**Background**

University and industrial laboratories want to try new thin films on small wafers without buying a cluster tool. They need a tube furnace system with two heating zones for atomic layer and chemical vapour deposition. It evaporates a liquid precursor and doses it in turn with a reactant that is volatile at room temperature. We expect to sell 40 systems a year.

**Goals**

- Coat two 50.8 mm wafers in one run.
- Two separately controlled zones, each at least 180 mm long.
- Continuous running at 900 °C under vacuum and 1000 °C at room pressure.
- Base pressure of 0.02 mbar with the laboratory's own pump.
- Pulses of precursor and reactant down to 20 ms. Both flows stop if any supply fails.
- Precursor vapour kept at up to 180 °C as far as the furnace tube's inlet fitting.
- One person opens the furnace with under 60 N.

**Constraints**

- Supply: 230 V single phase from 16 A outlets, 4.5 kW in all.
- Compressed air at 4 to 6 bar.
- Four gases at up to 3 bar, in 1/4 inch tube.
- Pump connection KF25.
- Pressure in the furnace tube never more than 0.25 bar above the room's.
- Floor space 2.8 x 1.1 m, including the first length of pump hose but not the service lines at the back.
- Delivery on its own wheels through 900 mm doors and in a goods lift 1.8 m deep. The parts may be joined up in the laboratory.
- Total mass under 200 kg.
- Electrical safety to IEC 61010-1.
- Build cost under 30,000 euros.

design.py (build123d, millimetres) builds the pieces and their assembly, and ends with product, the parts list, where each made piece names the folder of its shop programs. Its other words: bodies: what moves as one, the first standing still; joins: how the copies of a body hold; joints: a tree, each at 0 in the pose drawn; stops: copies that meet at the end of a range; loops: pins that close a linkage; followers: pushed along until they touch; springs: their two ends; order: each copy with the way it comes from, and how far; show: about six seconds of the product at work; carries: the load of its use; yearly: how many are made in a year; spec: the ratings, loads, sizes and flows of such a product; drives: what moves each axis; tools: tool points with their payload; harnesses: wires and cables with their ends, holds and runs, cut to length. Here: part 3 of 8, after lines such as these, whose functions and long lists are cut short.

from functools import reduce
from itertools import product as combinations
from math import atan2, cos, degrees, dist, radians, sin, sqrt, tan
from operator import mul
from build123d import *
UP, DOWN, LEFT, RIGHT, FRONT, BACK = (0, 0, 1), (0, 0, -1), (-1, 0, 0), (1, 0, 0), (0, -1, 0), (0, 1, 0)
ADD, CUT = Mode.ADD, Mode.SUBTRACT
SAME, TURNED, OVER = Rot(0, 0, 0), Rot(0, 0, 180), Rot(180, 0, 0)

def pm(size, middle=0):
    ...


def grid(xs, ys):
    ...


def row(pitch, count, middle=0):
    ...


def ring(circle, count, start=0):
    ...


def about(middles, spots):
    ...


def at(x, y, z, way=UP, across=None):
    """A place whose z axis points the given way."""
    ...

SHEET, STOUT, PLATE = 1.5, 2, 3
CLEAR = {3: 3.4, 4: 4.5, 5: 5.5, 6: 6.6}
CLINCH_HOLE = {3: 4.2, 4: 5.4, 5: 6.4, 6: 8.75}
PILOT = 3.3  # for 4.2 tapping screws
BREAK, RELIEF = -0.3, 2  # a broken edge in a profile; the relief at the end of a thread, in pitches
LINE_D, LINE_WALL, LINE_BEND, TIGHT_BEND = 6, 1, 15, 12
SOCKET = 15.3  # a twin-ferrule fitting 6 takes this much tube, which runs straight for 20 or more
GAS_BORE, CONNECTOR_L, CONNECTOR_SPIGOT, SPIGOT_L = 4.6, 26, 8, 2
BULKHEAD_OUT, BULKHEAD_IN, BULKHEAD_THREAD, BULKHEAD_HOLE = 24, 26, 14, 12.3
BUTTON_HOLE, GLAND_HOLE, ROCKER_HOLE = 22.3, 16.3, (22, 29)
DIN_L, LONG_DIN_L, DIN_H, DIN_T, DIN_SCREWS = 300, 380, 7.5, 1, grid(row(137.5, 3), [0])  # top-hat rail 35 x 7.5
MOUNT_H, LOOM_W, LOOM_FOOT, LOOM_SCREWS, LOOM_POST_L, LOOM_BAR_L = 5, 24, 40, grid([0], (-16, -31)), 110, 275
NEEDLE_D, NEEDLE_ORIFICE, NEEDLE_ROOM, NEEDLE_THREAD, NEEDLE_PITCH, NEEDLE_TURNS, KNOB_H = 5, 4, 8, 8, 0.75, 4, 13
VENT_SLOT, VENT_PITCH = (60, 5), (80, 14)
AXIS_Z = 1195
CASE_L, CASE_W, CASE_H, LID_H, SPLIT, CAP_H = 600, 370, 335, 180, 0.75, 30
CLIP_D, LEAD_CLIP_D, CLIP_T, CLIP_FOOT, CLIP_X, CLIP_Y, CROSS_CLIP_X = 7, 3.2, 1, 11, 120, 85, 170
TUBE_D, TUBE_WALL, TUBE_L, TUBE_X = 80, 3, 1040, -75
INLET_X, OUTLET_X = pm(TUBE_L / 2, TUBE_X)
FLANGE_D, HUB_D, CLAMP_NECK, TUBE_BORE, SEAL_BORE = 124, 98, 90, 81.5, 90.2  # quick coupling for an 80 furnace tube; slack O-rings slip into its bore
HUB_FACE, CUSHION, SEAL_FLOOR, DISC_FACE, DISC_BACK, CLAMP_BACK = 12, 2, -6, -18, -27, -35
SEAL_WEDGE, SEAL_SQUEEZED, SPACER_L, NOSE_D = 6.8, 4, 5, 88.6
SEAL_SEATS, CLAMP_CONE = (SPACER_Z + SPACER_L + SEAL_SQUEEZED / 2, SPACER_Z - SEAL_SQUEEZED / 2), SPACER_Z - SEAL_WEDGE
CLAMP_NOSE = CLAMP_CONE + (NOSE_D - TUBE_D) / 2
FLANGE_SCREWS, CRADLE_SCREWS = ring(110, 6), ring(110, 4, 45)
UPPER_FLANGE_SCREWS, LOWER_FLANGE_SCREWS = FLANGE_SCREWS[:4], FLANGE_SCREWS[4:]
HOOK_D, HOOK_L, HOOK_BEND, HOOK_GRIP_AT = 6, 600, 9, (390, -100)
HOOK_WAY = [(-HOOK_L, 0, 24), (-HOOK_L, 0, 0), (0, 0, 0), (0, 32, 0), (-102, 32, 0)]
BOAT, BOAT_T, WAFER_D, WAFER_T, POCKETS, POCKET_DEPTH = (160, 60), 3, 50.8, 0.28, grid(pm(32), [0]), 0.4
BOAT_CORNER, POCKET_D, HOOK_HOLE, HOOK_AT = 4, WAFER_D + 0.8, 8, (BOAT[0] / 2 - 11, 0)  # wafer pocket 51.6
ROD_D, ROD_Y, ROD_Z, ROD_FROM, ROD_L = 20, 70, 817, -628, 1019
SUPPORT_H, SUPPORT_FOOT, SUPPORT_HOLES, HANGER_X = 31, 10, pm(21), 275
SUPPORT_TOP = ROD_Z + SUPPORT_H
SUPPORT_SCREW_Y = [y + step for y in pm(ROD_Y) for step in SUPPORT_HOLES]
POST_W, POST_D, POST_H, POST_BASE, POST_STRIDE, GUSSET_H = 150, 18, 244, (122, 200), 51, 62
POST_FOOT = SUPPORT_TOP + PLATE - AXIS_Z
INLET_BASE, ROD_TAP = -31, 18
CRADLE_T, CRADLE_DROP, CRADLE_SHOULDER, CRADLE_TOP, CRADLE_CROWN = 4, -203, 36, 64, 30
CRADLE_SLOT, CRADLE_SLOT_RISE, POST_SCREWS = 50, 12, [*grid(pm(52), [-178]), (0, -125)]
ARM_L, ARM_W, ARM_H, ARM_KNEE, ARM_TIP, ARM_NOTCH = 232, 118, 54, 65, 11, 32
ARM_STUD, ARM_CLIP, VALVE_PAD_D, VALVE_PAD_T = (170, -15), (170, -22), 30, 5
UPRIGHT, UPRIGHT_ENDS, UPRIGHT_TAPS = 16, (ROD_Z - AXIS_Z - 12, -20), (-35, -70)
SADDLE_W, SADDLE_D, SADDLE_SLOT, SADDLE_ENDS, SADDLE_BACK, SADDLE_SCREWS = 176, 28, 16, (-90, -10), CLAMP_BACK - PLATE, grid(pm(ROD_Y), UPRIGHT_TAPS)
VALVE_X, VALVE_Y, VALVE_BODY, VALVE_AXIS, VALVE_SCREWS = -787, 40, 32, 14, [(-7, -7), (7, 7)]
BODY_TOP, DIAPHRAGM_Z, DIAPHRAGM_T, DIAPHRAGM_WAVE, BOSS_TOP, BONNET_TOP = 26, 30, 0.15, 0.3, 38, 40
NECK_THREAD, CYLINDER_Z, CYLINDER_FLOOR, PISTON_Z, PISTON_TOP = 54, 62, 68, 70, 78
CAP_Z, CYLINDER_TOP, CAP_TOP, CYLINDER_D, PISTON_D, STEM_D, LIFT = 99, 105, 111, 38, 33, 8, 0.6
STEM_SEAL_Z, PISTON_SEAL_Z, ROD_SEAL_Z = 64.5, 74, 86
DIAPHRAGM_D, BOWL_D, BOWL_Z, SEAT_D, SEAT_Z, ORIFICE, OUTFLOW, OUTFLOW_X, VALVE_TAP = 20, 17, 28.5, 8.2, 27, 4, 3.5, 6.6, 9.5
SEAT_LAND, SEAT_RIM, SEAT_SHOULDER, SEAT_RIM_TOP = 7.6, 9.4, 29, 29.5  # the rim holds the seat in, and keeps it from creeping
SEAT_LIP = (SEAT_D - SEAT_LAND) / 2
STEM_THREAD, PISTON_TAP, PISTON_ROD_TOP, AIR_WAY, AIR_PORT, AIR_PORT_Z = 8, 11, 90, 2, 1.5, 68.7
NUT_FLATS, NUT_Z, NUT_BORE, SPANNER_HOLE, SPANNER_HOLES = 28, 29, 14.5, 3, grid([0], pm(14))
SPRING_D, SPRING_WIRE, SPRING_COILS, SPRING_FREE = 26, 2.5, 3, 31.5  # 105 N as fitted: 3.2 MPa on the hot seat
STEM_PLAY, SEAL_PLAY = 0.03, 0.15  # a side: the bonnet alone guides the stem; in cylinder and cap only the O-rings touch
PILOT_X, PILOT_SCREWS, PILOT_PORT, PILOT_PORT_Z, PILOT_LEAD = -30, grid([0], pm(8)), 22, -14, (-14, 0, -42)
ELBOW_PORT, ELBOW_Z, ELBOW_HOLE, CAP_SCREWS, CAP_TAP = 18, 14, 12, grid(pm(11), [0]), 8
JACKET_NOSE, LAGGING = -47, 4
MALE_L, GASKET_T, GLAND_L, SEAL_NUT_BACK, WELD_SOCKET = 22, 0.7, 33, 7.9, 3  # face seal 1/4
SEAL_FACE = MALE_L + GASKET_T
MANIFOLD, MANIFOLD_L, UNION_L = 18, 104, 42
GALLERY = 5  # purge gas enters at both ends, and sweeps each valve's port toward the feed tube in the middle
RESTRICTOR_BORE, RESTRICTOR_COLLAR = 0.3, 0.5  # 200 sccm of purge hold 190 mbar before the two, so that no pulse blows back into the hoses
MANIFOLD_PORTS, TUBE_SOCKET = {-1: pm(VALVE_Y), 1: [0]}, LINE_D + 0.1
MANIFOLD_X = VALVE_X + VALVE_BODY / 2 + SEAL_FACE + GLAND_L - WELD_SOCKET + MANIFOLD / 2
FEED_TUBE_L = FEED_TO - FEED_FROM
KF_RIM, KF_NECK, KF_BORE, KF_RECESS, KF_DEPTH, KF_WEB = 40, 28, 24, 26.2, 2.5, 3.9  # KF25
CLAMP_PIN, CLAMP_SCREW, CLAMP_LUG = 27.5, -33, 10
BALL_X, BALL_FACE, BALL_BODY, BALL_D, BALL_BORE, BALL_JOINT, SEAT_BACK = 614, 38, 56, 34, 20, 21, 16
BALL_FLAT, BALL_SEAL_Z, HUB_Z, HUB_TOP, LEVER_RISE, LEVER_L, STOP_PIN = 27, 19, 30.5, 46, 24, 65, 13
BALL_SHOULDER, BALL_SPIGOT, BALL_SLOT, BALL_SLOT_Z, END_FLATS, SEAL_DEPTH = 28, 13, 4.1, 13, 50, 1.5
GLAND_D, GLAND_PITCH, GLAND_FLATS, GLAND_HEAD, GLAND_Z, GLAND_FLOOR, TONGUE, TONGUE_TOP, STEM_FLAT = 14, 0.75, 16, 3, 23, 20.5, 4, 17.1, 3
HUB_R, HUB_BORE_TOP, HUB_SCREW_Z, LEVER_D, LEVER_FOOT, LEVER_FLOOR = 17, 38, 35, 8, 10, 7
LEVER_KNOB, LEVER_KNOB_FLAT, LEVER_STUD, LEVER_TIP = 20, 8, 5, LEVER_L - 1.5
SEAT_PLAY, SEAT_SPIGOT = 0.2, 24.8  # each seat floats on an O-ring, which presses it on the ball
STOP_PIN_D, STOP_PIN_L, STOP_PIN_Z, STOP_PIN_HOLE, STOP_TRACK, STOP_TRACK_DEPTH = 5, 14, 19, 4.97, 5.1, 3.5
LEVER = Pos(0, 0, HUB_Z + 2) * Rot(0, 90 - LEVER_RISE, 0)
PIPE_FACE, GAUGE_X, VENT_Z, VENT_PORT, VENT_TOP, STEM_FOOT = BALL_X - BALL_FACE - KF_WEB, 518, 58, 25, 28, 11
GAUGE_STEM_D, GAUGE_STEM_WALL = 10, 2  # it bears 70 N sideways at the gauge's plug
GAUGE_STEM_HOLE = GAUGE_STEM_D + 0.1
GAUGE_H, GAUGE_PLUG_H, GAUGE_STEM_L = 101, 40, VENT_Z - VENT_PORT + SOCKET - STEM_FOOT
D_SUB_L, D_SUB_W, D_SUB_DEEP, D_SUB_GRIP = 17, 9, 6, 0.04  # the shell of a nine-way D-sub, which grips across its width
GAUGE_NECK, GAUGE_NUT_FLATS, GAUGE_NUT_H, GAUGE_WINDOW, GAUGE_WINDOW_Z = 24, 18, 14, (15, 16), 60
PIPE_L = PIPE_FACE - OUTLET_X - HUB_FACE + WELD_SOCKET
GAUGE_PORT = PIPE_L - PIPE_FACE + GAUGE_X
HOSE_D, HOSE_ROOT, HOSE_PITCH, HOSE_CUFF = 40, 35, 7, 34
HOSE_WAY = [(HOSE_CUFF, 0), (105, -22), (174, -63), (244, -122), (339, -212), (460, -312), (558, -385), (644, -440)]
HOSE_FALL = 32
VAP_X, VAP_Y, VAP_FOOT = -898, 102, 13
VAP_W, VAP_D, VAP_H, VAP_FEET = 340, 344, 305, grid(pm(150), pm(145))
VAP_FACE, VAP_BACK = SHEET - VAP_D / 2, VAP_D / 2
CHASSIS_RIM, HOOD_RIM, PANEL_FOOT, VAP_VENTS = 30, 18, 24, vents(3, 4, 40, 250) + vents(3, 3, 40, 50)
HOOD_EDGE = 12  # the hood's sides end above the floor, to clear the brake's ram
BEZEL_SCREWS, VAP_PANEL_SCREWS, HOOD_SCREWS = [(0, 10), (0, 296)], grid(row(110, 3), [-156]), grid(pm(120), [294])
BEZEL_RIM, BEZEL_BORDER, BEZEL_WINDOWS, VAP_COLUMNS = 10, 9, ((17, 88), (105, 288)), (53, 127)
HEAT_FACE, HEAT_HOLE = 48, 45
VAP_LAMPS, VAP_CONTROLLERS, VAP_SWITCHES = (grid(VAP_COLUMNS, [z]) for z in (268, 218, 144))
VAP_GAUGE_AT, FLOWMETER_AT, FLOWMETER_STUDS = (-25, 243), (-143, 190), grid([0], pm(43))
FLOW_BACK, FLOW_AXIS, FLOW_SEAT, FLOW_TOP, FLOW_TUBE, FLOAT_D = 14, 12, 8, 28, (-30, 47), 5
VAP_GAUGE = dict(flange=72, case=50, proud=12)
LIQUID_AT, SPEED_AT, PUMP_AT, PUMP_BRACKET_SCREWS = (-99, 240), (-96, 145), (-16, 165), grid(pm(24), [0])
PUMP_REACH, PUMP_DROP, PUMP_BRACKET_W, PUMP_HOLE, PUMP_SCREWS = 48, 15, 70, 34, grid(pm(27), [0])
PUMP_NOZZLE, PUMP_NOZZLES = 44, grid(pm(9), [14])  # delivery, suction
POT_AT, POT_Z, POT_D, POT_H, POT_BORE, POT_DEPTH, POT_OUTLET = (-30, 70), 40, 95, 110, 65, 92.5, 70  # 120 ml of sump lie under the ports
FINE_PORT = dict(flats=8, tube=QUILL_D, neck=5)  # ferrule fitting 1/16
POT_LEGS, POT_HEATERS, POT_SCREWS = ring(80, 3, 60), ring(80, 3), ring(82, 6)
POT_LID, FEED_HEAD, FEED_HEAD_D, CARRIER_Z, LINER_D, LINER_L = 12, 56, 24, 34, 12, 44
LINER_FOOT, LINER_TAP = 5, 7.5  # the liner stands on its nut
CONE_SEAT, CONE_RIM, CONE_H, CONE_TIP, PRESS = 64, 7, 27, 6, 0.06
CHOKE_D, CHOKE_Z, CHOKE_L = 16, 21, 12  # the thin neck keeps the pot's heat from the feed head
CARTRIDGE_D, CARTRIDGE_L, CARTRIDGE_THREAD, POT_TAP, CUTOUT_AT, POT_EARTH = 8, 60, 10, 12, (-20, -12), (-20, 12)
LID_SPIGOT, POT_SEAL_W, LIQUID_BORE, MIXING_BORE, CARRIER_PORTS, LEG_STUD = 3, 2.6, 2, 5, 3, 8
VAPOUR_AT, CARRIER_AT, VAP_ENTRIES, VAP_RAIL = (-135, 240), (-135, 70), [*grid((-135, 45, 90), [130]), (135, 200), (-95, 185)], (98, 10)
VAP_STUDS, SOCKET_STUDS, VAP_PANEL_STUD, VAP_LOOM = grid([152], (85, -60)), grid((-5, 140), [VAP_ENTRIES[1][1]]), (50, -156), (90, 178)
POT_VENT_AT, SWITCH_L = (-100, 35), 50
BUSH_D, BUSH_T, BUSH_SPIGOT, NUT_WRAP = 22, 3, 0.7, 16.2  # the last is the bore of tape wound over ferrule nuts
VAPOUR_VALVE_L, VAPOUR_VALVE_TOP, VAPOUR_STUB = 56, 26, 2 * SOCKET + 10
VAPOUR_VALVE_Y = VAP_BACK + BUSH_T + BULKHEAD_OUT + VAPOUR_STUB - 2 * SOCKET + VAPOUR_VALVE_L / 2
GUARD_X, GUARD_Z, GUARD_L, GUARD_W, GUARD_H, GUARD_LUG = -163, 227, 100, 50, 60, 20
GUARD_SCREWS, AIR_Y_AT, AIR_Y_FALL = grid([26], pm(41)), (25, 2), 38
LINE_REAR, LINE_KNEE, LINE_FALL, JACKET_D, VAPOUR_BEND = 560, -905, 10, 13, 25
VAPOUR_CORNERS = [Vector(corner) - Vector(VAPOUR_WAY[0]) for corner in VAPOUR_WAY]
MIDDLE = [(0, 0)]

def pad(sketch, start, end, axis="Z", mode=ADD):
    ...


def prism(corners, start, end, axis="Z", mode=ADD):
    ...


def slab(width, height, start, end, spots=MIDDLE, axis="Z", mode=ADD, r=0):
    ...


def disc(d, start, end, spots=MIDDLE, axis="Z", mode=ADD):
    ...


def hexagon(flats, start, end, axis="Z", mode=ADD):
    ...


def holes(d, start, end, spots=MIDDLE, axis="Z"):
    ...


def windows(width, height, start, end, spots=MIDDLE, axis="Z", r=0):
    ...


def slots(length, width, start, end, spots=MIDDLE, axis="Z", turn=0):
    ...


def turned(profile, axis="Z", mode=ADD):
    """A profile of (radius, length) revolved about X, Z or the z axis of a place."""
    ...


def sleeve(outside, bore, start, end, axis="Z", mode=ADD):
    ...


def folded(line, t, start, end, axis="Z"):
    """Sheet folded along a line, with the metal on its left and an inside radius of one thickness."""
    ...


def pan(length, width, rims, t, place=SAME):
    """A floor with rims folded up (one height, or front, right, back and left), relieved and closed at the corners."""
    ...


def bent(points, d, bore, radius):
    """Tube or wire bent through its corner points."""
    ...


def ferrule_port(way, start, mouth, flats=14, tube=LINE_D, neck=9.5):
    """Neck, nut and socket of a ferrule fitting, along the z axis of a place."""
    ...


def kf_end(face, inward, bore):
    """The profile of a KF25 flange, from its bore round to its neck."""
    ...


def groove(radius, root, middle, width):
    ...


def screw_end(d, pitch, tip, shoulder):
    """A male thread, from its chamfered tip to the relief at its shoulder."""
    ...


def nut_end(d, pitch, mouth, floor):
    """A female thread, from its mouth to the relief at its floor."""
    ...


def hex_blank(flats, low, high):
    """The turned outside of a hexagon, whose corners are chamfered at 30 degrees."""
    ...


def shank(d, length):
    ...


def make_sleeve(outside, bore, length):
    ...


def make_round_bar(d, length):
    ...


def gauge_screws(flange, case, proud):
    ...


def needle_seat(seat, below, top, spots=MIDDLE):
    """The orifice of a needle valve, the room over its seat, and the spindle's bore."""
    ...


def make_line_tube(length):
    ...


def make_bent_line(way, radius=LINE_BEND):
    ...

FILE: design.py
def make_loading_hook():
    """It draws the plugs and the boat out of the tube."""
    with BuildPart() as hook:
        bent(HOOK_WAY, HOOK_D, 0, HOOK_BEND)
    return hook.part


def make_wafer_boat():
    with BuildPart() as boat:
        slab(*BOAT, 0, BOAT_T, r=BOAT_CORNER)
        holes(HOOK_HOLE, 0, BOAT_T, [HOOK_AT, *POCKETS])  # for the pulling hook, and to lift each wafer out
        holes(POCKET_D, BOAT_T - POCKET_DEPTH, BOAT_T, POCKETS)
    return boat.part


def make_wafer():
    with BuildPart() as wafer:
        disc(WAFER_D, 0, WAFER_T)
        windows(20, 2, 0, WAFER_T, [(0, -25.1)])
    return wafer.part


def flange_body(port, seat, seat_depth, screws):
    turned([
        (port / 2, CUSHION), (port / 2, HUB_FACE - seat_depth), (seat / 2, HUB_FACE - seat_depth), (seat / 2, HUB_FACE),
        (HUB_D / 2, HUB_FACE, -1), (HUB_D / 2, DISC_FACE), (FLANGE_D / 2, DISC_FACE, BREAK), (FLANGE_D / 2, DISC_BACK, BREAK),
        (SEAL_BORE / 2 + 0.9, DISC_BACK), (SEAL_BORE / 2, DISC_BACK + 2.5), *((d / 2, SEAL_FLOOR - (d - TUBE_D) / 2) for d in (SEAL_BORE, TUBE_BORE)), (TUBE_BORE / 2, CUSHION),
    ])
    holes(5, DISC_BACK, DISC_FACE, screws)


def make_inlet_flange():
    with BuildPart() as flange:
        flange_body(GAS_BORE, CONNECTOR_SPIGOT, SPIGOT_L, FLANGE_SCREWS + CRADLE_SCREWS)
    return flange.part


def make_outlet_flange():
    with BuildPart() as flange:
        flange_body(KF_BORE, KF_NECK, WELD_SOCKET, FLANGE_SCREWS)
    return flange.part


def make_clamp_ring():
    spigot = SEAL_BORE / 2 - 0.1
    with BuildPart() as clamp:
        turned([
            (TUBE_BORE / 2, CLAMP_CONE + (TUBE_BORE - TUBE_D) / 2), (NOSE_D / 2, CLAMP_NOSE), (spigot, CLAMP_NOSE, BREAK), (spigot, DISC_BACK), (FLANGE_D / 2, DISC_BACK, BREAK),
            (FLANGE_D / 2, CLAMP_BACK, -1), (CLAMP_NECK / 2, CLAMP_BACK), (CLAMP_NECK / 2, CLAMP_BACK - 5, BREAK), (TUBE_BORE / 2, CLAMP_BACK - 5, -1),
        ])
        holes(CLEAR[5], CLAMP_BACK, DISC_BACK, FLANGE_SCREWS)
    return clamp.part


def make_spacer_ring():
    with BuildPart() as spacer:
        sleeve(SEAL_BORE - 0.1, TUBE_BORE, 0, SPACER_L)
        chamfer(spacer.edges().filter_by(GeomType.CIRCLE), 0.3)
    return spacer.part


def make_tube_cushion():
    return make_sleeve(TUBE_BORE - 0.2, TUBE_D - 2 * TUBE_WALL - 2, CUSHION)


def make_rod_support():
    under = SUPPORT_H - SUPPORT_FOOT
    with BuildPart() as support:
        prism([(-30, SUPPORT_H), (-30, under), (-15, under), (-15, -20, 2), (15, -20, 2), (15, under), (30, under), (30, SUPPORT_H)], *pm(10), "X")
        holes(ROD_D, *pm(10), axis="X")
        windows(1.5, 12, *pm(10), [(0, -15)], "X")
        holes(CLEAR[6], under, SUPPORT_H, grid([0], SUPPORT_HOLES))
        disc(5, *pm(2), [(0, -15)], "Y")  # its clamp screw
        holes(8, -15, -12, [(0, -14.5)], "Y")
    return support.part


def make_rail_spacer():
    return make_sleeve(12, CLEAR[6], AXIS_Z - CASE_H - SUPPORT_TOP)


def make_post_base():
    with BuildPart() as base:
        slab(*POST_BASE, -PLATE, 0, r=3)
        holes(CLEAR[6], -PLATE, 0, grid(pm(POST_STRIDE), SUPPORT_SCREW_Y))
    return base.part


def make_post():
    half = POST_W / 2
    with BuildPart() as post:
        folded([(-POST_D, -half), (0, -half), (0, half), (-POST_D, half)], PLATE, 0, POST_H)
        holes(CLINCH_HOLE[5], -PLATE, 0, about([(0, -POST_FOOT)], POST_SCREWS), "X")
    return post.part


def make_inlet_gusset():
    inner, outer = pm(POST_BASE[0] / 2, INLET_BASE - DISC_FACE)
    with BuildPart() as gusset:
        prism([(inner, 0), (outer, 0), (outer, 3), (0, GUSSET_H), (-POST_D, GUSSET_H), (inner, 3)], *pm(STOUT / 2))
    return gusset.part


def make_outlet_upright():
    with BuildPart() as upright:
        slab(UPRIGHT, UPRIGHT, *UPRIGHT_ENDS)
        holes(CLEAR[6], *pm(UPRIGHT), [(0, ROD_Z - AXIS_Z)], "X")
        holes(5, *pm(UPRIGHT), grid([0], UPRIGHT_TAPS), "X")
    return upright.part


def make_outlet_saddle():
    """It carries the clamp ring, and with it the tube, also while the flange is off for loading."""
    half = SADDLE_W / 2
    with BuildPart() as saddle:
        folded([(-SADDLE_D, -half), (0, -half), (0, half), (-SADDLE_D, half)], PLATE, *SADDLE_ENDS)
        holes(CLAMP_NECK + 0.4, -PLATE, 0, axis="X")
        holes(CLEAR[5], -PLATE, 0, LOWER_FLANGE_SCREWS, "X")
        slots(SADDLE_SLOT, CLEAR[5], -PLATE, 0, SADDLE_SCREWS, "X", 90)
    return saddle.part


def make_rail_rod():
    with BuildPart() as rod:
        add(make_round_bar(ROD_D, ROD_L))
        holes(6, ROD_L - ROD_TAP, ROD_L)
    return rod.part


def make_flange_cradle():
    side = [(POST_W / 2, CRADLE_DROP, 4), (POST_W / 2, CRADLE_SHOULDER, 20), (CRADLE_CROWN, CRADLE_TOP, 30)]
    with BuildPart() as cradle:
        prism(side + [(-x, y, r) for x, y, r in side[::-1]], 0, CRADLE_T)
        holes(HUB_D + 0.6, 0, CRADLE_T)
        holes(CLEAR[5], 0, CRADLE_T, CRADLE_SCREWS)
        slots(CRADLE_SLOT, CLEAR[5], 0, CRADLE_T, about([(0, CRADLE_SLOT_RISE)], POST_SCREWS), turn=90)
    return cradle.part


def make_valve_arm():
    half, valves = ARM_W / 2, INLET_X - DISC_FACE - CRADLE_T - VALVE_X
    with BuildPart() as arm:
        folded([(half, -ARM_H), (half, 0), (-half, 0), (-half, -ARM_H)], STOUT, 0, ARM_L, "X")
        prism([(ARM_KNEE, -ARM_H), (ARM_L, -ARM_H), (ARM_L, -ARM_TIP)], -half, half, "Y", CUT)
        windows(2 * ARM_NOTCH, HUB_D + 1, -STOUT, 0, r=3)
        holes(CLEAR[4], -STOUT, 0, about(grid([valves], pm(VALVE_Y)), VALVE_SCREWS))
        holes(4, -STOUT, 0, [ARM_STUD])
        holes(PILOT, -half, 0, about([ARM_CLIP], [(0, CLIP_FOOT)]), "Y")
    return arm.part


def make_valve_pad():  # it keeps a pulse valve's heat from the arm
    with BuildPart() as spacer:
        disc(VALVE_PAD_D, -VALVE_PAD_T, 0)
        holes(CLEAR[4], -VALVE_PAD_T, 0, VALVE_SCREWS)
    return spacer.part


# ---------------------------------------------------------------- Pulse valves and inlet


def make_pulse_valve_body(lip=SEAT_LIP):
    """The rim round the seat stands upright until its lip is staked over the seat's shoulder."""
    half, port = VALVE_BODY / 2, [(0, VALVE_AXIS)]
    inner, outer = ([(d / 2, SEAT_SHOULDER), (d / 2 - lip, SEAT_RIM_TOP)] for d in (SEAT_D, SEAT_RIM))
    with BuildPart() as body:
        slab(VALVE_BODY, VALVE_BODY, 0, BODY_TOP, r=2)
        turned([
            (0, SEAT_Z), (SEAT_D / 2, SEAT_Z), *inner, *outer[::-1], (SEAT_RIM / 2, BOWL_Z), (BOWL_D / 2, BOWL_Z), (BOWL_D / 2, DIAPHRAGM_Z), (DIAPHRAGM_D / 2, DIAPHRAGM_Z),
            (DIAPHRAGM_D / 2, BOSS_TOP, BREAK), *screw_end(24, 1, BOSS_TOP, BODY_TOP), (0, BODY_TOP),
        ])
        for side, middle, d in ((-1, 0, ORIFICE), (1, OUTFLOW_X, OUTFLOW)):
            holes(d, VALVE_AXIS - 1, BOWL_Z, [(middle, 0)])
            holes(GAS_BORE, side * half, middle - side * 0.5, port, "X")
            holes(CONNECTOR_SPIGOT, side * (half - SPIGOT_L), side * half, port, "X")
        holes(4, 0, VALVE_TAP, VALVE_SCREWS)
    return body.part


def make_pulse_valve_seat():
    radius, land = (SEAT_D + PRESS) / 2, SEAT_LAND / 2
    shoulder, neck, top = (z - SEAT_Z for z in (SEAT_SHOULDER, SEAT_RIM_TOP, DIAPHRAGM_Z))
    with BuildPart() as seat:
        turned([(ORIFICE / 2, 0), (radius, 0, -0.2), (radius, shoulder), (land, neck), (land, top), (ORIFICE / 2, top)])
    return seat.part


def make_diaphragm():
    """A sprung dome, drawn as the stem holds it on the seat. It follows the stem up by itself, also against a vacuum."""
    near, far = STEM_D / 2, BOWL_D / 2
    under = [(0, 0), (near, 0), ((2 * near + far) / 3, DIAPHRAGM_WAVE, 6), (far, 0)]
    with BuildPart() as diaphragm:
        turned(under + [(r, z + DIAPHRAGM_T, *edge) for r, z, *edge in under[::-1]])
    return diaphragm.part


def make_diaphragm_rim():  # one disc with the dome, and drawn apart because the bonnet holds it down while the dome lifts
    return make_sleeve(DIAPHRAGM_D - 0.1, BOWL_D, DIAPHRAGM_T)


def make_bonnet():
    low, bore, rim = DIAPHRAGM_Z + DIAPHRAGM_T, STEM_D / 2, DIAPHRAGM_D / 2 - 0.05
    with BuildPart() as bonnet:
        turned([(bore, low + 0.8), (BOWL_D / 2, low), (rim, low, BREAK), (rim, BONNET_TOP, BREAK), (7, BONNET_TOP), *groove(7, 5.5, NECK_THREAD - 3.5, 7), (7, CYLINDER_Z, -0.7), (bore, CYLINDER_Z)])
    return bonnet.part


def make_bonnet_nut():
    top = BONNET_TOP + 4
    with BuildPart() as nut:
        turned([(NUT_BORE / 2, top), (NUT_BORE / 2, BONNET_TOP), *nut_end(24, 1, NUT_Z, BONNET_TOP)[::-1], *hex_blank(NUT_FLATS, NUT_Z, top)])
        hexagon(NUT_FLATS, NUT_Z, top, mode=Mode.INTERSECT)
    return nut.part


def make_pulse_valve_stem():
    low, radius, tip = DIAPHRAGM_Z + DIAPHRAGM_T, STEM_D / 2 - STEM_PLAY, PISTON_Z + STEM_THREAD
    neck = STEM_D / 2 - SEAL_PLAY
    with BuildPart() as stem:
        turned([
            (0, low), (radius, low, -0.2), (radius, CYLINDER_Z - 2), (neck, CYLINDER_Z - 1), *groove(neck, 2.85, STEM_SEAL_Z, 2), (neck, PISTON_Z),
            *screw_end(5, 0.8, tip, PISTON_Z)[::-1], (0, tip),
        ])
        holes(AIR_WAY, AIR_PORT_Z - 1, tip)
        holes(AIR_PORT, *pm(STEM_D), [(0, AIR_PORT_Z)], "X")  # air to the piston's underside
    return stem.part


def make_air_cylinder():
    outer, bore = CYLINDER_D / 2, PISTON_D / 2
    with BuildPart() as cylinder:
        turned([
            (10, NECK_THREAD, BREAK), (10, CYLINDER_Z), (outer, CYLINDER_Z, 2), (outer, CYLINDER_TOP, BREAK), *nut_end(35, 1, CYLINDER_TOP, CAP_Z - RELIEF), (17, CAP_Z - RELIEF),
            (bore, CAP_Z - RELIEF - 2), (bore, CYLINDER_FLOOR), (STEM_D / 2, CYLINDER_FLOOR, -0.5), (STEM_D / 2, CYLINDER_Z), *nut_end(14, 1, NECK_THREAD, CYLINDER_Z)[::-1],
        ])
    return cylinder.part


def make_air_piston():
    rim, rod, floor = PISTON_D / 2 - SEAL_PLAY, STEM_D / 2 - SEAL_PLAY, PISTON_Z + PISTON_TAP
    with BuildPart() as piston:
        turned([
            (2.5, PISTON_Z), (rim, PISTON_Z, -0.5), *groove(rim, 14.9, PISTON_SEAL_Z, 2.65), (rim, PISTON_TOP, -0.5), (rod, PISTON_TOP),
            *groove(rod, 2.85, ROD_SEAL_Z, 2), (rod, PISTON_ROD_TOP, -0.5), (AIR_WAY / 2, PISTON_ROD_TOP), (AIR_WAY / 2, floor), (2.5, floor),
        ])
    return piston.part


def make_closing_spring():
    return make_sleeve(SPRING_D, SPRING_D - 2 * SPRING_WIRE, CAP_Z - PISTON_TOP)


def make_cylinder_cap():
    stop = PISTON_TOP + LIFT
    with BuildPart() as cap:
        turned([
            (STEM_D / 2, stop, -0.5), (9, stop, -1), (9, CAP_Z), *screw_end(35, 1, CAP_Z, CYLINDER_TOP), (CYLINDER_D / 2, CYLINDER_TOP, BREAK),
            (CYLINDER_D / 2, CAP_TOP, 2), (2.5, CAP_TOP), (2.5, CAP_Z), (STEM_D / 2, CAP_Z),
        ])
        holes(SPANNER_HOLE, CAP_Z, CAP_TOP, SPANNER_HOLES)  # for a pin spanner; they vent the spring's room
        holes(3, CAP_TOP - CAP_TAP, CAP_TOP, CAP_SCREWS)
    return cap.part


def make_pilot_bracket():
    with BuildPart() as bracket:
        slab(56, 24, 0, SHEET, [(-11, 0)], r=4)
        holes(ELBOW_HOLE, 0, SHEET)  # the elbow seals on the cap itself
        holes(CLEAR[3], 0, SHEET, CAP_SCREWS + about([(PILOT_X, 0)], PILOT_SCREWS))
    return bracket.part


def make_pilot_valve():
    with BuildPart() as pilot:
        slab(18, 24, -24, 0, r=2)
        slab(16, 20, -46, -24, r=3)
        for way, hose in ((LEFT, 6), (BACK, 4)):
            sleeve(10, hose, 8, PILOT_PORT, at(0, 0, PILOT_PORT_Z, way))
        slab(12, 12, PILOT_LEAD[2], -30, [PILOT_LEAD[:2]], r=1)
        holes(3, -6, 0, PILOT_SCREWS)
    return pilot.part


def make_air_elbow():
    with BuildPart() as elbow:
        disc(5, -6, 0)
        hexagon(9, 0, 6)
        turned([(0, 6), (4.4, 6), (4.4, 21, 2), (0, 21)])
        disc(8.4, 0, ELBOW_PORT, [(0, ELBOW_Z)], "Y")
        holes(4, 5, ELBOW_PORT, [(0, ELBOW_Z)], "Y")
        holes(2.5, -6, 15.5)
        holes(2.2, 0, 5, [(0, ELBOW_Z)], "Y")
    return elbow.part


def make_valve_jacket(keep):
    """One of two halves, which close round the valve once its nuts are tight."""
    half = VALVE_BODY / 2 + LAGGING
    with BuildPart() as jacket:
        prism([(JACKET_NOSE, -VALVE_PAD_T), (half, -VALVE_PAD_T), (half, 48, 6), (1 - half, 48, 8), (-half - 6, 31, 8), (JACKET_NOSE, 28, 4)], *pm(half), "Y")
        windows(VALVE_BODY, VALVE_BODY, 0, BODY_TOP)
        holes(33, -VALVE_PAD_T, 48)
        windows(-2 * JACKET_NOSE, 23, 0, BODY_TOP - 0.5)
        split(bisect_by=Plane.XZ, keep=keep)
    return jacket.part


def seal_bead():
    return [(GAS_BORE / 2, 0.4), (3.3, 0.4), (3.75, 0), (4.1, 0), (4.55, 0.4)]


def make_face_seal_male():
    with BuildPart() as end:
        turned([*((r, MALE_L - z) for r, z in [*seal_bead(), (6.1, 0.4), (6.1, 4.8), (7.145, 4.8), (7.145, MALE_L)]), (CONNECTOR_SPIGOT / 2, 0), (CONNECTOR_SPIGOT / 2, -SPIGOT_L), (GAS_BORE / 2, -SPIGOT_L)])
        hexagon(16, 0, MALE_L - 15.7)
        holes(GAS_BORE, 0, MALE_L)
    return end.part


def make_face_seal_gland():
    with BuildPart() as gland:
        turned([*seal_bead(), (5.7, 0.4), (5.7, 2.4), (6.325, 2.4), (6.325, 4.8), (4.45, 4.8), (4.45, 16), (LINE_D / 2, 17), (LINE_D / 2, GLAND_L), (GAS_BORE / 2, GLAND_L)])
    return gland.part


def make_face_seal_nut():
    with BuildPart() as nut:
        hexagon(19.05, -12.7, SEAL_NUT_BACK)
        holes(14.29, -12.7, 4.8)
        holes(9.1, 4.8, SEAL_NUT_BACK)
    return nut.part


def make_inlet_manifold():
    half, reach = MANIFOLD / 2, MANIFOLD_L / 2
    with BuildPart() as manifold:
        slab(MANIFOLD, MANIFOLD_L, -half, half)
        holes(GALLERY, -reach, reach, axis="Y")
        for side, ports in MANIFOLD_PORTS.items():
            holes(CONNECTOR_SPIGOT, side * (reach - SPIGOT_L), side * reach, axis="Y")
            holes(GAS_BORE, 0, side * half, grid(ports, [0]), "X")
            holes(TUBE_SOCKET, side * (half - WELD_SOCKET), side * half, grid(ports, [0]), "X")
    return manifold.part


def make_purge_restrictor():
    """Its collar lies on the floor of the connector's socket, its orifice at the hot manifold."""
    radius, collar, floor = GAS_BORE / 2 + 0.01, LINE_D / 2 - 0.1, CONNECTOR_L - SOCKET
    with BuildPart() as restrictor:
        turned([
            (RESTRICTOR_BORE / 2, -SPIGOT_L), (radius, -SPIGOT_L, BREAK), (radius, floor), (collar, floor), (collar, floor + RESTRICTOR_COLLAR),
            (1.25, floor + RESTRICTOR_COLLAR), (1.25, 1 - SPIGOT_L), (RESTRICTOR_BORE / 2, 0.5 - SPIGOT_L),
        ])
    return restrictor.part


def make_feed_tube():
    return make_line_tube(FEED_TUBE_L)


def gland_room(place):
    """The room that a face seal gland takes in a jacket, behind its nut."""
    turned([(0, SEAL_NUT_BACK), (4.45, SEAL_NUT_BACK), (4.45, 16), (LINE_D / 2, 17), (LINE_D / 2, GLAND_L), (0, GLAND_L)], place, CUT)


def make_feed_jacket():
    """Wound without a gap from both valves' bodies, over face seals, manifold and feed tube, to the flange."""
    valve, flange = VALVE_X + VALVE_BODY / 2 - MANIFOLD_X, INLET_X - HUB_FACE - MANIFOLD_X
    seals = [(at(valve, VALVE_Y, 0, RIGHT), LAGGING), (at(valve, -VALVE_Y, 0, RIGHT), 0), (at(flange, 0, 0, LEFT), 0)]
    with BuildPart() as jacket:
        slab(MANIFOLD + 2 * LAGGING, MANIFOLD + 2 * LAGGING, *pm(MANIFOLD_L / 2), axis="Y", r=LAGGING)
        disc(25, 0, flange, axis="X")
        for seal, start in seals:
            turned([(0, start), (14.5, start), (14.5, SEAL_FACE + SEAL_NUT_BACK + 2, 3), (9, SEAL_FACE + 17), (9, -valve), (0, -valve)], seal)
        windows(MANIFOLD, MANIFOLD, *pm(MANIFOLD_L / 2), axis="Y")
        holes(LINE_D, 0, flange, axis="X")
        for seal, _ in seals:
            holes(22.1, 0, SEAL_FACE + SEAL_NUT_BACK, axis=seal)
            gland_room(seal * Pos(0, 0, SEAL_FACE))
    return jacket.part


def make_vapour_line():
    return make_bent_line(VAPOUR_CORNERS, VAPOUR_BEND)

def make_line_jacket():
    """Wound without a break from the vaporizer's wall, over bulkhead and vapour valve, to the pulse valve's nut."""
    gland = at(GLAND_L, 0, 0, LEFT)
    valve = at(*(VAPOUR_CORNERS[-1] + Vector(0, SOCKET - VAPOUR_VALVE_L / 2, 0)), BACK)
    wall, mouth = VAP_BACK + BUSH_T - VAPOUR_VALVE_Y, VAPOUR_VALVE_L / 2
    with BuildPart() as jacket:
        bent([Vector(GLAND_L - SEAL_NUT_BACK, 0, 0), *VAPOUR_CORNERS[1:]], JACKET_D, LINE_D, VAPOUR_BEND)
        turned([(NUT_WRAP / 2, wall), (12, wall), (12, mouth + LAGGING, 3), (5, mouth + LAGGING), (5, mouth), (NUT_WRAP / 2, mouth)], valve)
        slab(30, 27, *pm(12 + LAGGING), [(1, 0)], valve, r=6)
        windows(22, 19, *pm(12), [(1, 0)], valve)
        holes(NUT_WRAP, wall, mouth, axis=valve)
        holes(18.6, wall, wall + 5, axis=valve)
        holes(NUT_WRAP + 0.4, 0, VAPOUR_VALVE_TOP, axis=valve * at(0, 0, 0, RIGHT))
        gland_room(gland)
    return jacket.part


# ---------------------------------------------------------------- Outlet


def make_outlet_pipe():
    with BuildPart() as pipe:
        turned([*kf_end(PIPE_L, -1, KF_BORE), (KF_NECK / 2, 0, BREAK), (KF_BORE / 2, 0)])
        holes(GAUGE_STEM_HOLE, 0, KF_NECK, [(0, GAUGE_PORT)], "Y")
    return pipe.part


def make_gauge_stem():
    return make_sleeve(GAUGE_STEM_D, GAUGE_STEM_D - 2 * GAUGE_STEM_WALL, GAUGE_STEM_L)


def make_vent_valve():
    """The gauge's line runs straight through; the needle opens the side port."""
    with BuildPart() as valve:
        slab(19, 20, -14, 14, r=2)
        hexagon(14, 14, VENT_TOP)
        for way in (FRONT, BACK):
            ferrule_port(at(0, 0, 0, way), 10, VENT_PORT, 17, GAUGE_STEM_D, 14)
        ferrule_port(OVER, 14, 46, 17)
        holes(GAS_BORE, *pm(VENT_PORT), axis="Y")
        holes(3, -46, 0)
        holes(NEEDLE_ROOM, -6, 4)
        holes(NEEDLE_D, 4, VENT_TOP)
    return valve.part


def make_vent_handle():
    with BuildPart() as handle:
        turned([(0, -8.4), (2.5, -4.4), (2.5, 36), (0, 36)])
        slab(48, 11, 34, 44, axis=Rot(0, 0, 68), r=4)
    return handle.part


def make_vacuum_gauge():
    with BuildPart() as gauge:
        turned([(2.3, -SOCKET), (GAUGE_STEM_D / 2, -SOCKET), (GAUGE_STEM_D / 2, GAUGE_NECK), (23, GAUGE_NECK, 2), (23, 83), (21, 83), (21, 77), (0, 77), (0, 30), (2.3, 30)])
        windows(*GAUGE_WINDOW, 21, 23, axis=Rot(0, 0, -15) * at(0, 0, GAUGE_WINDOW_Z, FRONT), r=1.5)
    return gauge.part


def make_gauge_head():
    with BuildPart() as head:
        turned([(0, 77), (21, 77), (21, 83), (23.5, 83), (23.5, GAUGE_H, 2), (0, GAUGE_H)])
        windows(D_SUB_L, D_SUB_W, GAUGE_H - D_SUB_DEEP, GAUGE_H, r=2)
    return head.part


def make_gauge_plug():
    with BuildPart() as plug:
        prism([(-15.5, 0), (15.5, 0), (15.5, 14), (8, 32), (8, GAUGE_PLUG_H), (-8, GAUGE_PLUG_H), (-8, 32), (-15.5, 14)], *pm(7.5), "Y")
        slab(D_SUB_L, D_SUB_W + D_SUB_GRIP, -D_SUB_DEEP, 0, r=2)
        slab(14, 2, *pm(8.3), grid([0], row(6, 4, 24)), "Y")  # grip ribs
    return plug.part


def make_centring_ring():
    with BuildPart() as centring:
        turned([(12, -3.95), (13, -3.95), *groove(13, 14, 0, KF_WEB), (13, 3.95), (12, 3.95)])
    return centring.part


def make_clamp_jaw(side):
    """The front (-1) or rear (1) jaw of a KF25 clamp, with its hinge knuckle above and its lug below."""
    flank = tan(radians(15))
    mouth, root = KF_WEB / 2 + 3 + 4.5 * flank, KF_WEB / 2 + 3 - 2.2 * flank
    with BuildPart() as jaw:
        turned([(15.5, -8), (27.5, -8, 3), (27.5, 8, 3), (15.5, 8), (15.5, mouth), (22.2, root), (22.2, -root), (15.5, -mouth)])
        slab(2 * CLAMP_LUG, 14, -6, 6, [(0, CLAMP_SCREW + 1)], r=2)
        windows(42, 90, -8, 8, [(-side * 20, 0)])
        holes(9.4, -8, 8, [(0, CLAMP_PIN)])
        disc(9, side * 0.1, side * 7, [(0, CLAMP_PIN)])
        slab(7, 4, side * 0.1, side * 7, [(side * 3.5, CLAMP_PIN - 2.5)])
        holes(3, -8, 8, [(0, CLAMP_PIN)])
        holes(5 if side > 0 else CLEAR[5], *pm(CLAMP_LUG), [(CLAMP_SCREW, 0)], "X")
    return jaw.part


def make_wing_screw():
    with BuildPart() as screw:
        turned([*shank(5, 2 * CLAMP_LUG), (5, 0), (4, 8), (0, 8)])
        prism([(-4, 1), (4, 1), (13, 8, 3), (10, 15, 3), (0, 7), (-10, 15, 3), (-13, 8, 3)], *pm(1.2), "X")
    return screw.part


def make_ball_valve_body():
    radius, mouth = BALL_BODY / 2, BALL_JOINT - SEAL_DEPTH
    with BuildPart() as body:
        turned([
            *kf_end(-BALL_FACE, 1, BALL_BORE), (KF_NECK / 2, -BALL_SHOULDER), (radius, -BALL_SHOULDER, -2), (radius, BALL_JOINT, BREAK), (20.9, BALL_JOINT), (20.9, mouth),
            *nut_end(38, 1, mouth, BALL_SPIGOT - RELIEF), (17.5, BALL_SPIGOT - RELIEF), (17.5, -10), (15, -10, BREAK), (15, -SEAT_BACK), (BALL_BORE / 2, -SEAT_BACK),
        ], "X")
        windows(2 * BALL_FACE, BALL_BODY, BALL_FLAT, radius)
        holes(STEM_D, 0, BALL_FLAT)
        holes(GLAND_D, GLAND_FLOOR, BALL_FLAT)
        holes(STOP_PIN_HOLE, STOP_PIN_Z, BALL_FLAT, [(-STOP_PIN, 0)])
    return body.part


def make_ball_valve_end():
    radius = BALL_BODY / 2
    with BuildPart() as end:
        turned([
            *kf_end(BALL_FACE, -1, BALL_BORE), (KF_NECK / 2, BALL_SHOULDER), (radius, BALL_SHOULDER, -2), (radius, BALL_JOINT, BREAK),
            *screw_end(38, 1, BALL_SPIGOT, BALL_JOINT)[::-1], (15, BALL_SPIGOT, BREAK), (15, SEAT_BACK), (BALL_BORE / 2, SEAT_BACK),
        ])
        windows(BALL_BODY - END_FLATS, BALL_BODY, BALL_JOINT, BALL_SHOULDER, grid(pm(radius), [0]))  # spanner flats
    return end.part


def make_valve_ball():
    with BuildPart() as ball:
        Sphere(BALL_D / 2, rotation=(0, 90, 0))
        holes(BALL_BORE, *pm(BALL_D), axis="X")
        windows(7, BALL_D, *pm(BALL_D), grid(pm(BALL_D / 2), [0]))  # a land at each mouth
        windows(BALL_SLOT, BALL_D, BALL_SLOT_Z, BALL_D)
    return ball.part


def make_ball_seat():
    with BuildPart() as seat:
        sleeve(29.9, BALL_BORE, 10.5, SEAT_BACK - SEAL_DEPTH)
        sleeve(SEAT_SPIGOT, BALL_BORE, SEAT_BACK - SEAL_DEPTH, SEAT_BACK - SEAT_PLAY)
        Sphere(BALL_D / 2, mode=CUT)
    return seat.part


def make_ball_stem():
    radius, foot, collar = STEM_D / 2 - 0.03, BALL_SLOT_Z + 0.5, GLAND_Z - GLAND_FLOOR - 0.1
    with BuildPart() as stem:
        turned([(0, foot), (radius, foot, BREAK), *groove(radius, 2.85, BALL_SEAL_Z, 2), *groove(radius, 5.5, GLAND_FLOOR + collar / 2, collar), (radius, HUB_BORE_TOP, -0.5), (0, HUB_BORE_TOP)])
        windows(TONGUE, 10, foot, TONGUE_TOP, grid(pm(TONGUE), [0]))
        windows(10, 2, HUB_Z, HUB_TOP, [(0, -STEM_FLAT - 1)])  # flat for the set screw
    return stem.part


def make_stem_gland(tip=GLAND_Z, shoulder=BALL_FLAT):
    top = shoulder + GLAND_HEAD
    with BuildPart() as gland:
        turned([(STEM_D / 2, top), (STEM_D / 2, tip), *screw_end(GLAND_D, GLAND_PITCH, tip, shoulder), *hex_blank(GLAND_FLATS, shoulder, top)])
        hexagon(GLAND_FLATS, tip, top, mode=Mode.INTERSECT)
    return gland.part


def stop_track(width):
    """The stop pin's quarter turn."""
    with BuildSketch() as track:
        with BuildLine(mode=Mode.PRIVATE):
            swing = CenterArc((0, 0), STOP_PIN, 90, 90)
        SlotArc(swing, width)
    return track.sketch


def make_lever_hub():
    with BuildPart() as hub:
        turned([(STEM_D / 2, HUB_Z, BREAK), (HUB_R, HUB_Z, BREAK), (HUB_R, HUB_TOP, 1.5), (0, HUB_TOP), (0, HUB_BORE_TOP), (STEM_D / 2, HUB_BORE_TOP)])
        pad(stop_track(STOP_TRACK), HUB_Z, HUB_Z + STOP_TRACK_DEPTH, mode=CUT)
        holes(4, -HUB_R, 0, [(0, HUB_SCREW_Z)], "Y")
        holes(LEVER_D, LEVER_FLOOR, 2 * HUB_R, axis=LEVER)
    return hub.part


def make_valve_lever():
    shoulder = LEVER_L - LEVER_KNOB_FLAT
    with BuildPart() as lever:
        turned([(0, LEVER_FOOT), (LEVER_D / 2, LEVER_FOOT, -0.7), (LEVER_D / 2, shoulder, BREAK), *screw_end(LEVER_STUD, 0.8, LEVER_TIP, shoulder)[::-1], (0, LEVER_TIP)])
    return lever.part


def make_lever_knob():
    with BuildPart() as knob:
        Sphere(LEVER_KNOB / 2)
        holes(LEVER_KNOB, -LEVER_KNOB, -LEVER_KNOB_FLAT)
        holes(LEVER_STUD, -LEVER_KNOB_FLAT, 0)
    return knob.part


def make_vacuum_hose():
    fall = Vector(cos(radians(HOSE_FALL)), 0, -sin(radians(HOSE_FALL)))
    with BuildPart() as hose:
        with BuildLine(mode=Mode.PRIVATE):
            way = Spline(*[(x, 0, z) for x, z in HOSE_WAY], tangents=[RIGHT, fall])
        count = 2 * round(way.length / HOSE_PITCH)
        stations = [Plane(way @ (k / count), x_dir=BACK, z_dir=way % (k / count)) for k in range(count + 1)]
        add(Solid.make_loft([Wire.make_circle((HOSE_D if k % 2 else HOSE_ROOT) / 2, station) for k, station in enumerate(stations)], ruled=True))
        add(Solid.make_loft([Wire.make_circle(12, station) for station in stations[:-4:8] + stations[-1:]], ruled=True), mode=CUT)
        for cuff in (at(*(way @ 0), LEFT), at(*(way @ 1), tuple(fall), BACK)):
            turned([*kf_end(HOSE_CUFF, -1, 24), (KF_NECK / 2, 12), (HOSE_ROOT / 2, 10), (HOSE_ROOT / 2, 0), (12, 0)], cuff)
    return hose.part


# ---------------------------------------------------------------- Vaporizer


def make_vaporizer_chassis():
    rear = VAP_BACK - SHEET, VAP_BACK
    with BuildPart() as chassis:
        pan(VAP_W - 2 * SHEET, VAP_D, (0, CHASSIS_RIM, VAP_H - 2, CHASSIS_RIM), SHEET)
        holes(CLINCH_HOLE[4], 0, SHEET, VAP_FEET + about([VAP_RAIL], [(y, x) for x, y in DIN_SCREWS]))
        holes(CLEAR[4], 0, SHEET, VAP_PANEL_SCREWS + about([POT_AT], POT_LEGS))
        holes(BULKHEAD_HOLE, *rear, [CARRIER_AT, POT_VENT_AT], "Y")
        holes(GLAND_HOLE, *rear, [VAPOUR_AT, *VAP_ENTRIES], "Y")
        holes(4, 0, SHEET, VAP_STUDS)
        holes(4, *rear, SOCKET_STUDS, "Y")
        holes(CLEAR[4], *rear, HOOD_SCREWS + about([VAP_LOOM], [(x, -y) for x, y in LOOM_SCREWS]), "Y")
        holes(PILOT, *rear, about([(GUARD_X, GUARD_Z)], GUARD_SCREWS), "Y")
        slots(*VENT_SLOT, *rear, VAP_VENTS, "Y")
    return chassis.part


def make_vaporizer_hood():
    front, back = VAP_FACE + SHEET, VAP_BACK - SHEET
    with BuildPart() as hood:
        pan(VAP_W, back - front, (HOOD_RIM, VAP_H - HOOD_EDGE) * 2, SHEET, Pos(0, (front + back) / 2, VAP_H) * OVER)
        holes(CLINCH_HOLE[3], front, front + SHEET, BEZEL_SCREWS[1:], "Y")
        holes(CLINCH_HOLE[4], back - SHEET, back, HOOD_SCREWS, "Y")
    return hood.part


def make_vaporizer_panel():
    face = VAP_FACE, VAP_FACE + SHEET
    with BuildPart() as panel:
        folded([(VAP_FACE, VAP_H - 2), (VAP_FACE, SHEET), (VAP_FACE + PANEL_FOOT, SHEET)], SHEET, *pm(VAP_W / 2 - 35), "X")
        slab(VAP_W - 8, VAP_H - 6.5, *face, [(0, (VAP_H + 2.5) / 2)], "Y")
        holes(PILOT, SHEET, 2 * SHEET, VAP_PANEL_SCREWS)
        holes(4, SHEET, 2 * SHEET, [VAP_PANEL_STUD])
        windows(HEAT_HOLE, HEAT_HOLE, *face, VAP_CONTROLLERS, "Y")  # 1/16 DIN
        windows(*ROCKER_HOLE, *face, VAP_SWITCHES, "Y")
        holes(BUTTON_HOLE, *face, VAP_LAMPS, "Y")
        holes(VAP_GAUGE["case"] - 1, *face, [VAP_GAUGE_AT], "Y")
        holes(BULKHEAD_HOLE, *face, [LIQUID_AT, SPEED_AT, *about([FLOWMETER_AT], FLOWMETER_STUDS)], "Y")
        holes(CLINCH_HOLE[3], *face, BEZEL_SCREWS[:1] + about([VAP_GAUGE_AT], gauge_screws(**VAP_GAUGE)), "Y")
        holes(CLEAR[3], *face, BEZEL_SCREWS[1:] + about([PUMP_AT], PUMP_BRACKET_SCREWS), "Y")
    return panel.part


def make_vaporizer_bezel():
    with BuildPart() as bezel:
        pan(VAP_W + 2 * SHEET + 0.4, VAP_H + 2 * SHEET + 0.4, BEZEL_RIM, SHEET, Pos(0, VAP_H / 2, SHEET) * OVER)
        for low, high in BEZEL_WINDOWS:
            windows(VAP_W - 2 * BEZEL_BORDER, high - low, 0, SHEET, [(0, (low + high) / 2)], r=1)
        holes(CLEAR[3], 0, SHEET, BEZEL_SCREWS)
    return bezel.part


def make_rubber_foot():
    with BuildPart() as foot:
        turned([(2.25, 0), (13, 0), (11, VAP_FOOT, 1.5), (5, VAP_FOOT), (5, 3), (2.25, 3)])
    return foot.part


def make_flowmeter():
    (_, valve), (low, high) = FLOWMETER_STUDS[0], FLOW_TUBE
    with BuildPart() as meter:
        slab(24, 118, 0, 22, r=2)
        disc(12, -FLOW_BACK, 0, FLOWMETER_STUDS)
        disc(12, 22, FLOW_TOP, FLOWMETER_STUDS[:1])
        disc(14, 22, 24, FLOWMETER_STUDS[1:])  # cap of the upper port
        turned([(0, valve), (NEEDLE_ORIFICE / 2, valve), (NEEDLE_ORIFICE / 2, low), (FLOAT_D / 2 + 0.1, low), (FLOAT_D / 2 + 1, high), (0, high)], at(0, 0, FLOW_AXIS, BACK), CUT)
        holes(NEEDLE_ORIFICE, -FLOW_BACK, FLOW_AXIS, FLOWMETER_STUDS)
        holes(LINE_D, -FLOW_BACK, SOCKET - FLOW_BACK, FLOWMETER_STUDS)
        needle_seat(FLOW_SEAT, 0, FLOW_TOP, FLOWMETER_STUDS[:1])
        windows(8, 0.6, 21.7, 22, grid([6], row(7, 10, 10)))
    return meter.part


def make_float():
    with BuildPart() as ball:
        Sphere(FLOAT_D / 2)
    return ball.part


def make_speed_control():
    with BuildPart() as control:
        slab(30, 32, -24, -SHEET, r=2)
        disc(12, -SHEET, 4)
        holes(5, -10, 4)
    return control.part


def make_pressure_switch():
    with BuildPart() as switch:
        turned([(2, -SOCKET), (LINE_D / 2, -SOCKET), (LINE_D / 2, 14), (13, 14, -1), (13, SWITCH_L, 2), (0, SWITCH_L), (0, 18), (2, 18)])
        hexagon(19, 6, 14)
        holes(4, 6, 14)
    return switch.part


def make_thermal_bush():  # a pair keeps the hot bulkhead off the chassis
    with BuildPart() as bush:
        sleeve(BUSH_D, BULKHEAD_HOLE, 0, BUSH_T)
        sleeve(GLAND_HOLE - 0.3, BULKHEAD_HOLE, -BUSH_SPIGOT, 0)
    return bush.part


def make_pump_bracket():
    with BuildPart() as bracket:
        folded([(0, 9), (0, -PUMP_DROP - STOUT), (PUMP_REACH + 28, -PUMP_DROP - STOUT)], STOUT, *pm(PUMP_BRACKET_W / 2), "X")
        holes(CLINCH_HOLE[3], 0, STOUT, PUMP_BRACKET_SCREWS, "Y")
        holes(PUMP_HOLE, -PUMP_DROP - STOUT, 0, [(0, PUMP_REACH)])
        holes(CLINCH_HOLE[3], -PUMP_DROP - STOUT, 0, about([(0, PUMP_REACH)], PUMP_SCREWS))
    return bracket.part


def make_metering_pump():
    with BuildPart() as pump:
        slab(62, 44, 0, 2, r=8)
        turned([(0, -68), (14, -68), (14, -26), (16, -26), (16, 0), (21, 0), (21, 24), (17, 24), (17, 6), (0, 6)])
        for (x, z), size in zip(PUMP_NOZZLES, (FINE_PORT, {})):
            ferrule_port(at(x, 0, z, BACK), 17, PUMP_NOZZLE, **size)
        holes(1, 10, PUMP_NOZZLE, PUMP_NOZZLES, "Y")
        holes(6.1, -12, 6)
        holes(CLEAR[3], 0, 2, PUMP_SCREWS)
    return pump.part


def make_pump_rotor():
    with BuildPart() as rotor:
        disc(6, -12, 22)
        disc(28, 7, 9)
        disc(10, 9, 20, ring(21, 3))
        disc(28, 20, 22)
    return rotor.part


def make_vaporizer_pot():
    floor, radius, bore, outlet = POT_H - POT_DEPTH, POT_D / 2, POT_BORE / 2, at(0, 0, POT_OUTLET, LEFT)
    with BuildPart() as pot:
        turned([
            (0, 0), (radius, 0, -0.5), (radius, POT_H, -0.5), (bore + POT_SEAL_W, POT_H), (bore + POT_SEAL_W, POT_H - SEAL_DEPTH), (bore, POT_H - SEAL_DEPTH),
            (bore, floor + CONE_RIM + 1), (CONE_SEAT / 2, floor + CONE_RIM), (CONE_SEAT / 2, floor), (0, floor),
        ])
        holes(5, POT_H - POT_TAP, POT_H, POT_SCREWS)
        holes(CARTRIDGE_D, 0, CARTRIDGE_L + 1, POT_HEATERS)
        for d, spots in ((CARTRIDGE_THREAD, POT_HEATERS), (5, POT_LEGS), (6, MIDDLE), (4, [CUTOUT_AT, POT_EARTH])):
            holes(d, 0, POT_TAP, spots)
        holes(GAS_BORE, 0, radius, axis=outlet)
        holes(CONNECTOR_SPIGOT, radius - SPIGOT_L, radius, axis=outlet)
    return pot.part


def make_flash_cone():
    """The liquid falls on its tip and runs down it as a film. Its rim is shrunk into the pot, which heats it."""
    radius = (CONE_SEAT + PRESS) / 2
    with BuildPart() as cone:
        turned([(0, 0), (radius, 0, -1), (radius, CONE_RIM), (CONE_TIP / 2, CONE_H), (0, CONE_H)])
    return cone.part


def make_pot_lid():
    neck, spigot, side = (FEED_HEAD_D + PRESS) / 2, POT_BORE / 2 - 0.05, at(0, 0, CARRIER_Z, FRONT)
    with BuildPart() as lid:
        turned([
            (GLAND_D / 2, -LID_SPIGOT), (spigot, -LID_SPIGOT, -0.5), (spigot, 0), (POT_D / 2, 0, -0.5), (POT_D / 2, POT_LID, -0.5),
            (neck, POT_LID, 2), *groove(neck, CHOKE_D / 2, CHOKE_Z, CHOKE_L), (neck, FEED_HEAD, -1), (0, FEED_HEAD), (0, LINER_L), (LINER_D / 2, LINER_L),
            (LINER_D / 2, LINER_TAP), (GLAND_D / 2, LINER_TAP),
        ])
        holes(CLEAR[5], 0, POT_LID, POT_SCREWS)
        holes(LIQUID_BORE, LINER_L, FEED_HEAD)
        holes(CONNECTOR_SPIGOT, FEED_HEAD - SPIGOT_L, FEED_HEAD)
        holes(GAS_BORE, 0, neck, axis=side)
        holes(CONNECTOR_SPIGOT, neck - SPIGOT_L, neck, axis=side)
    return lid.part
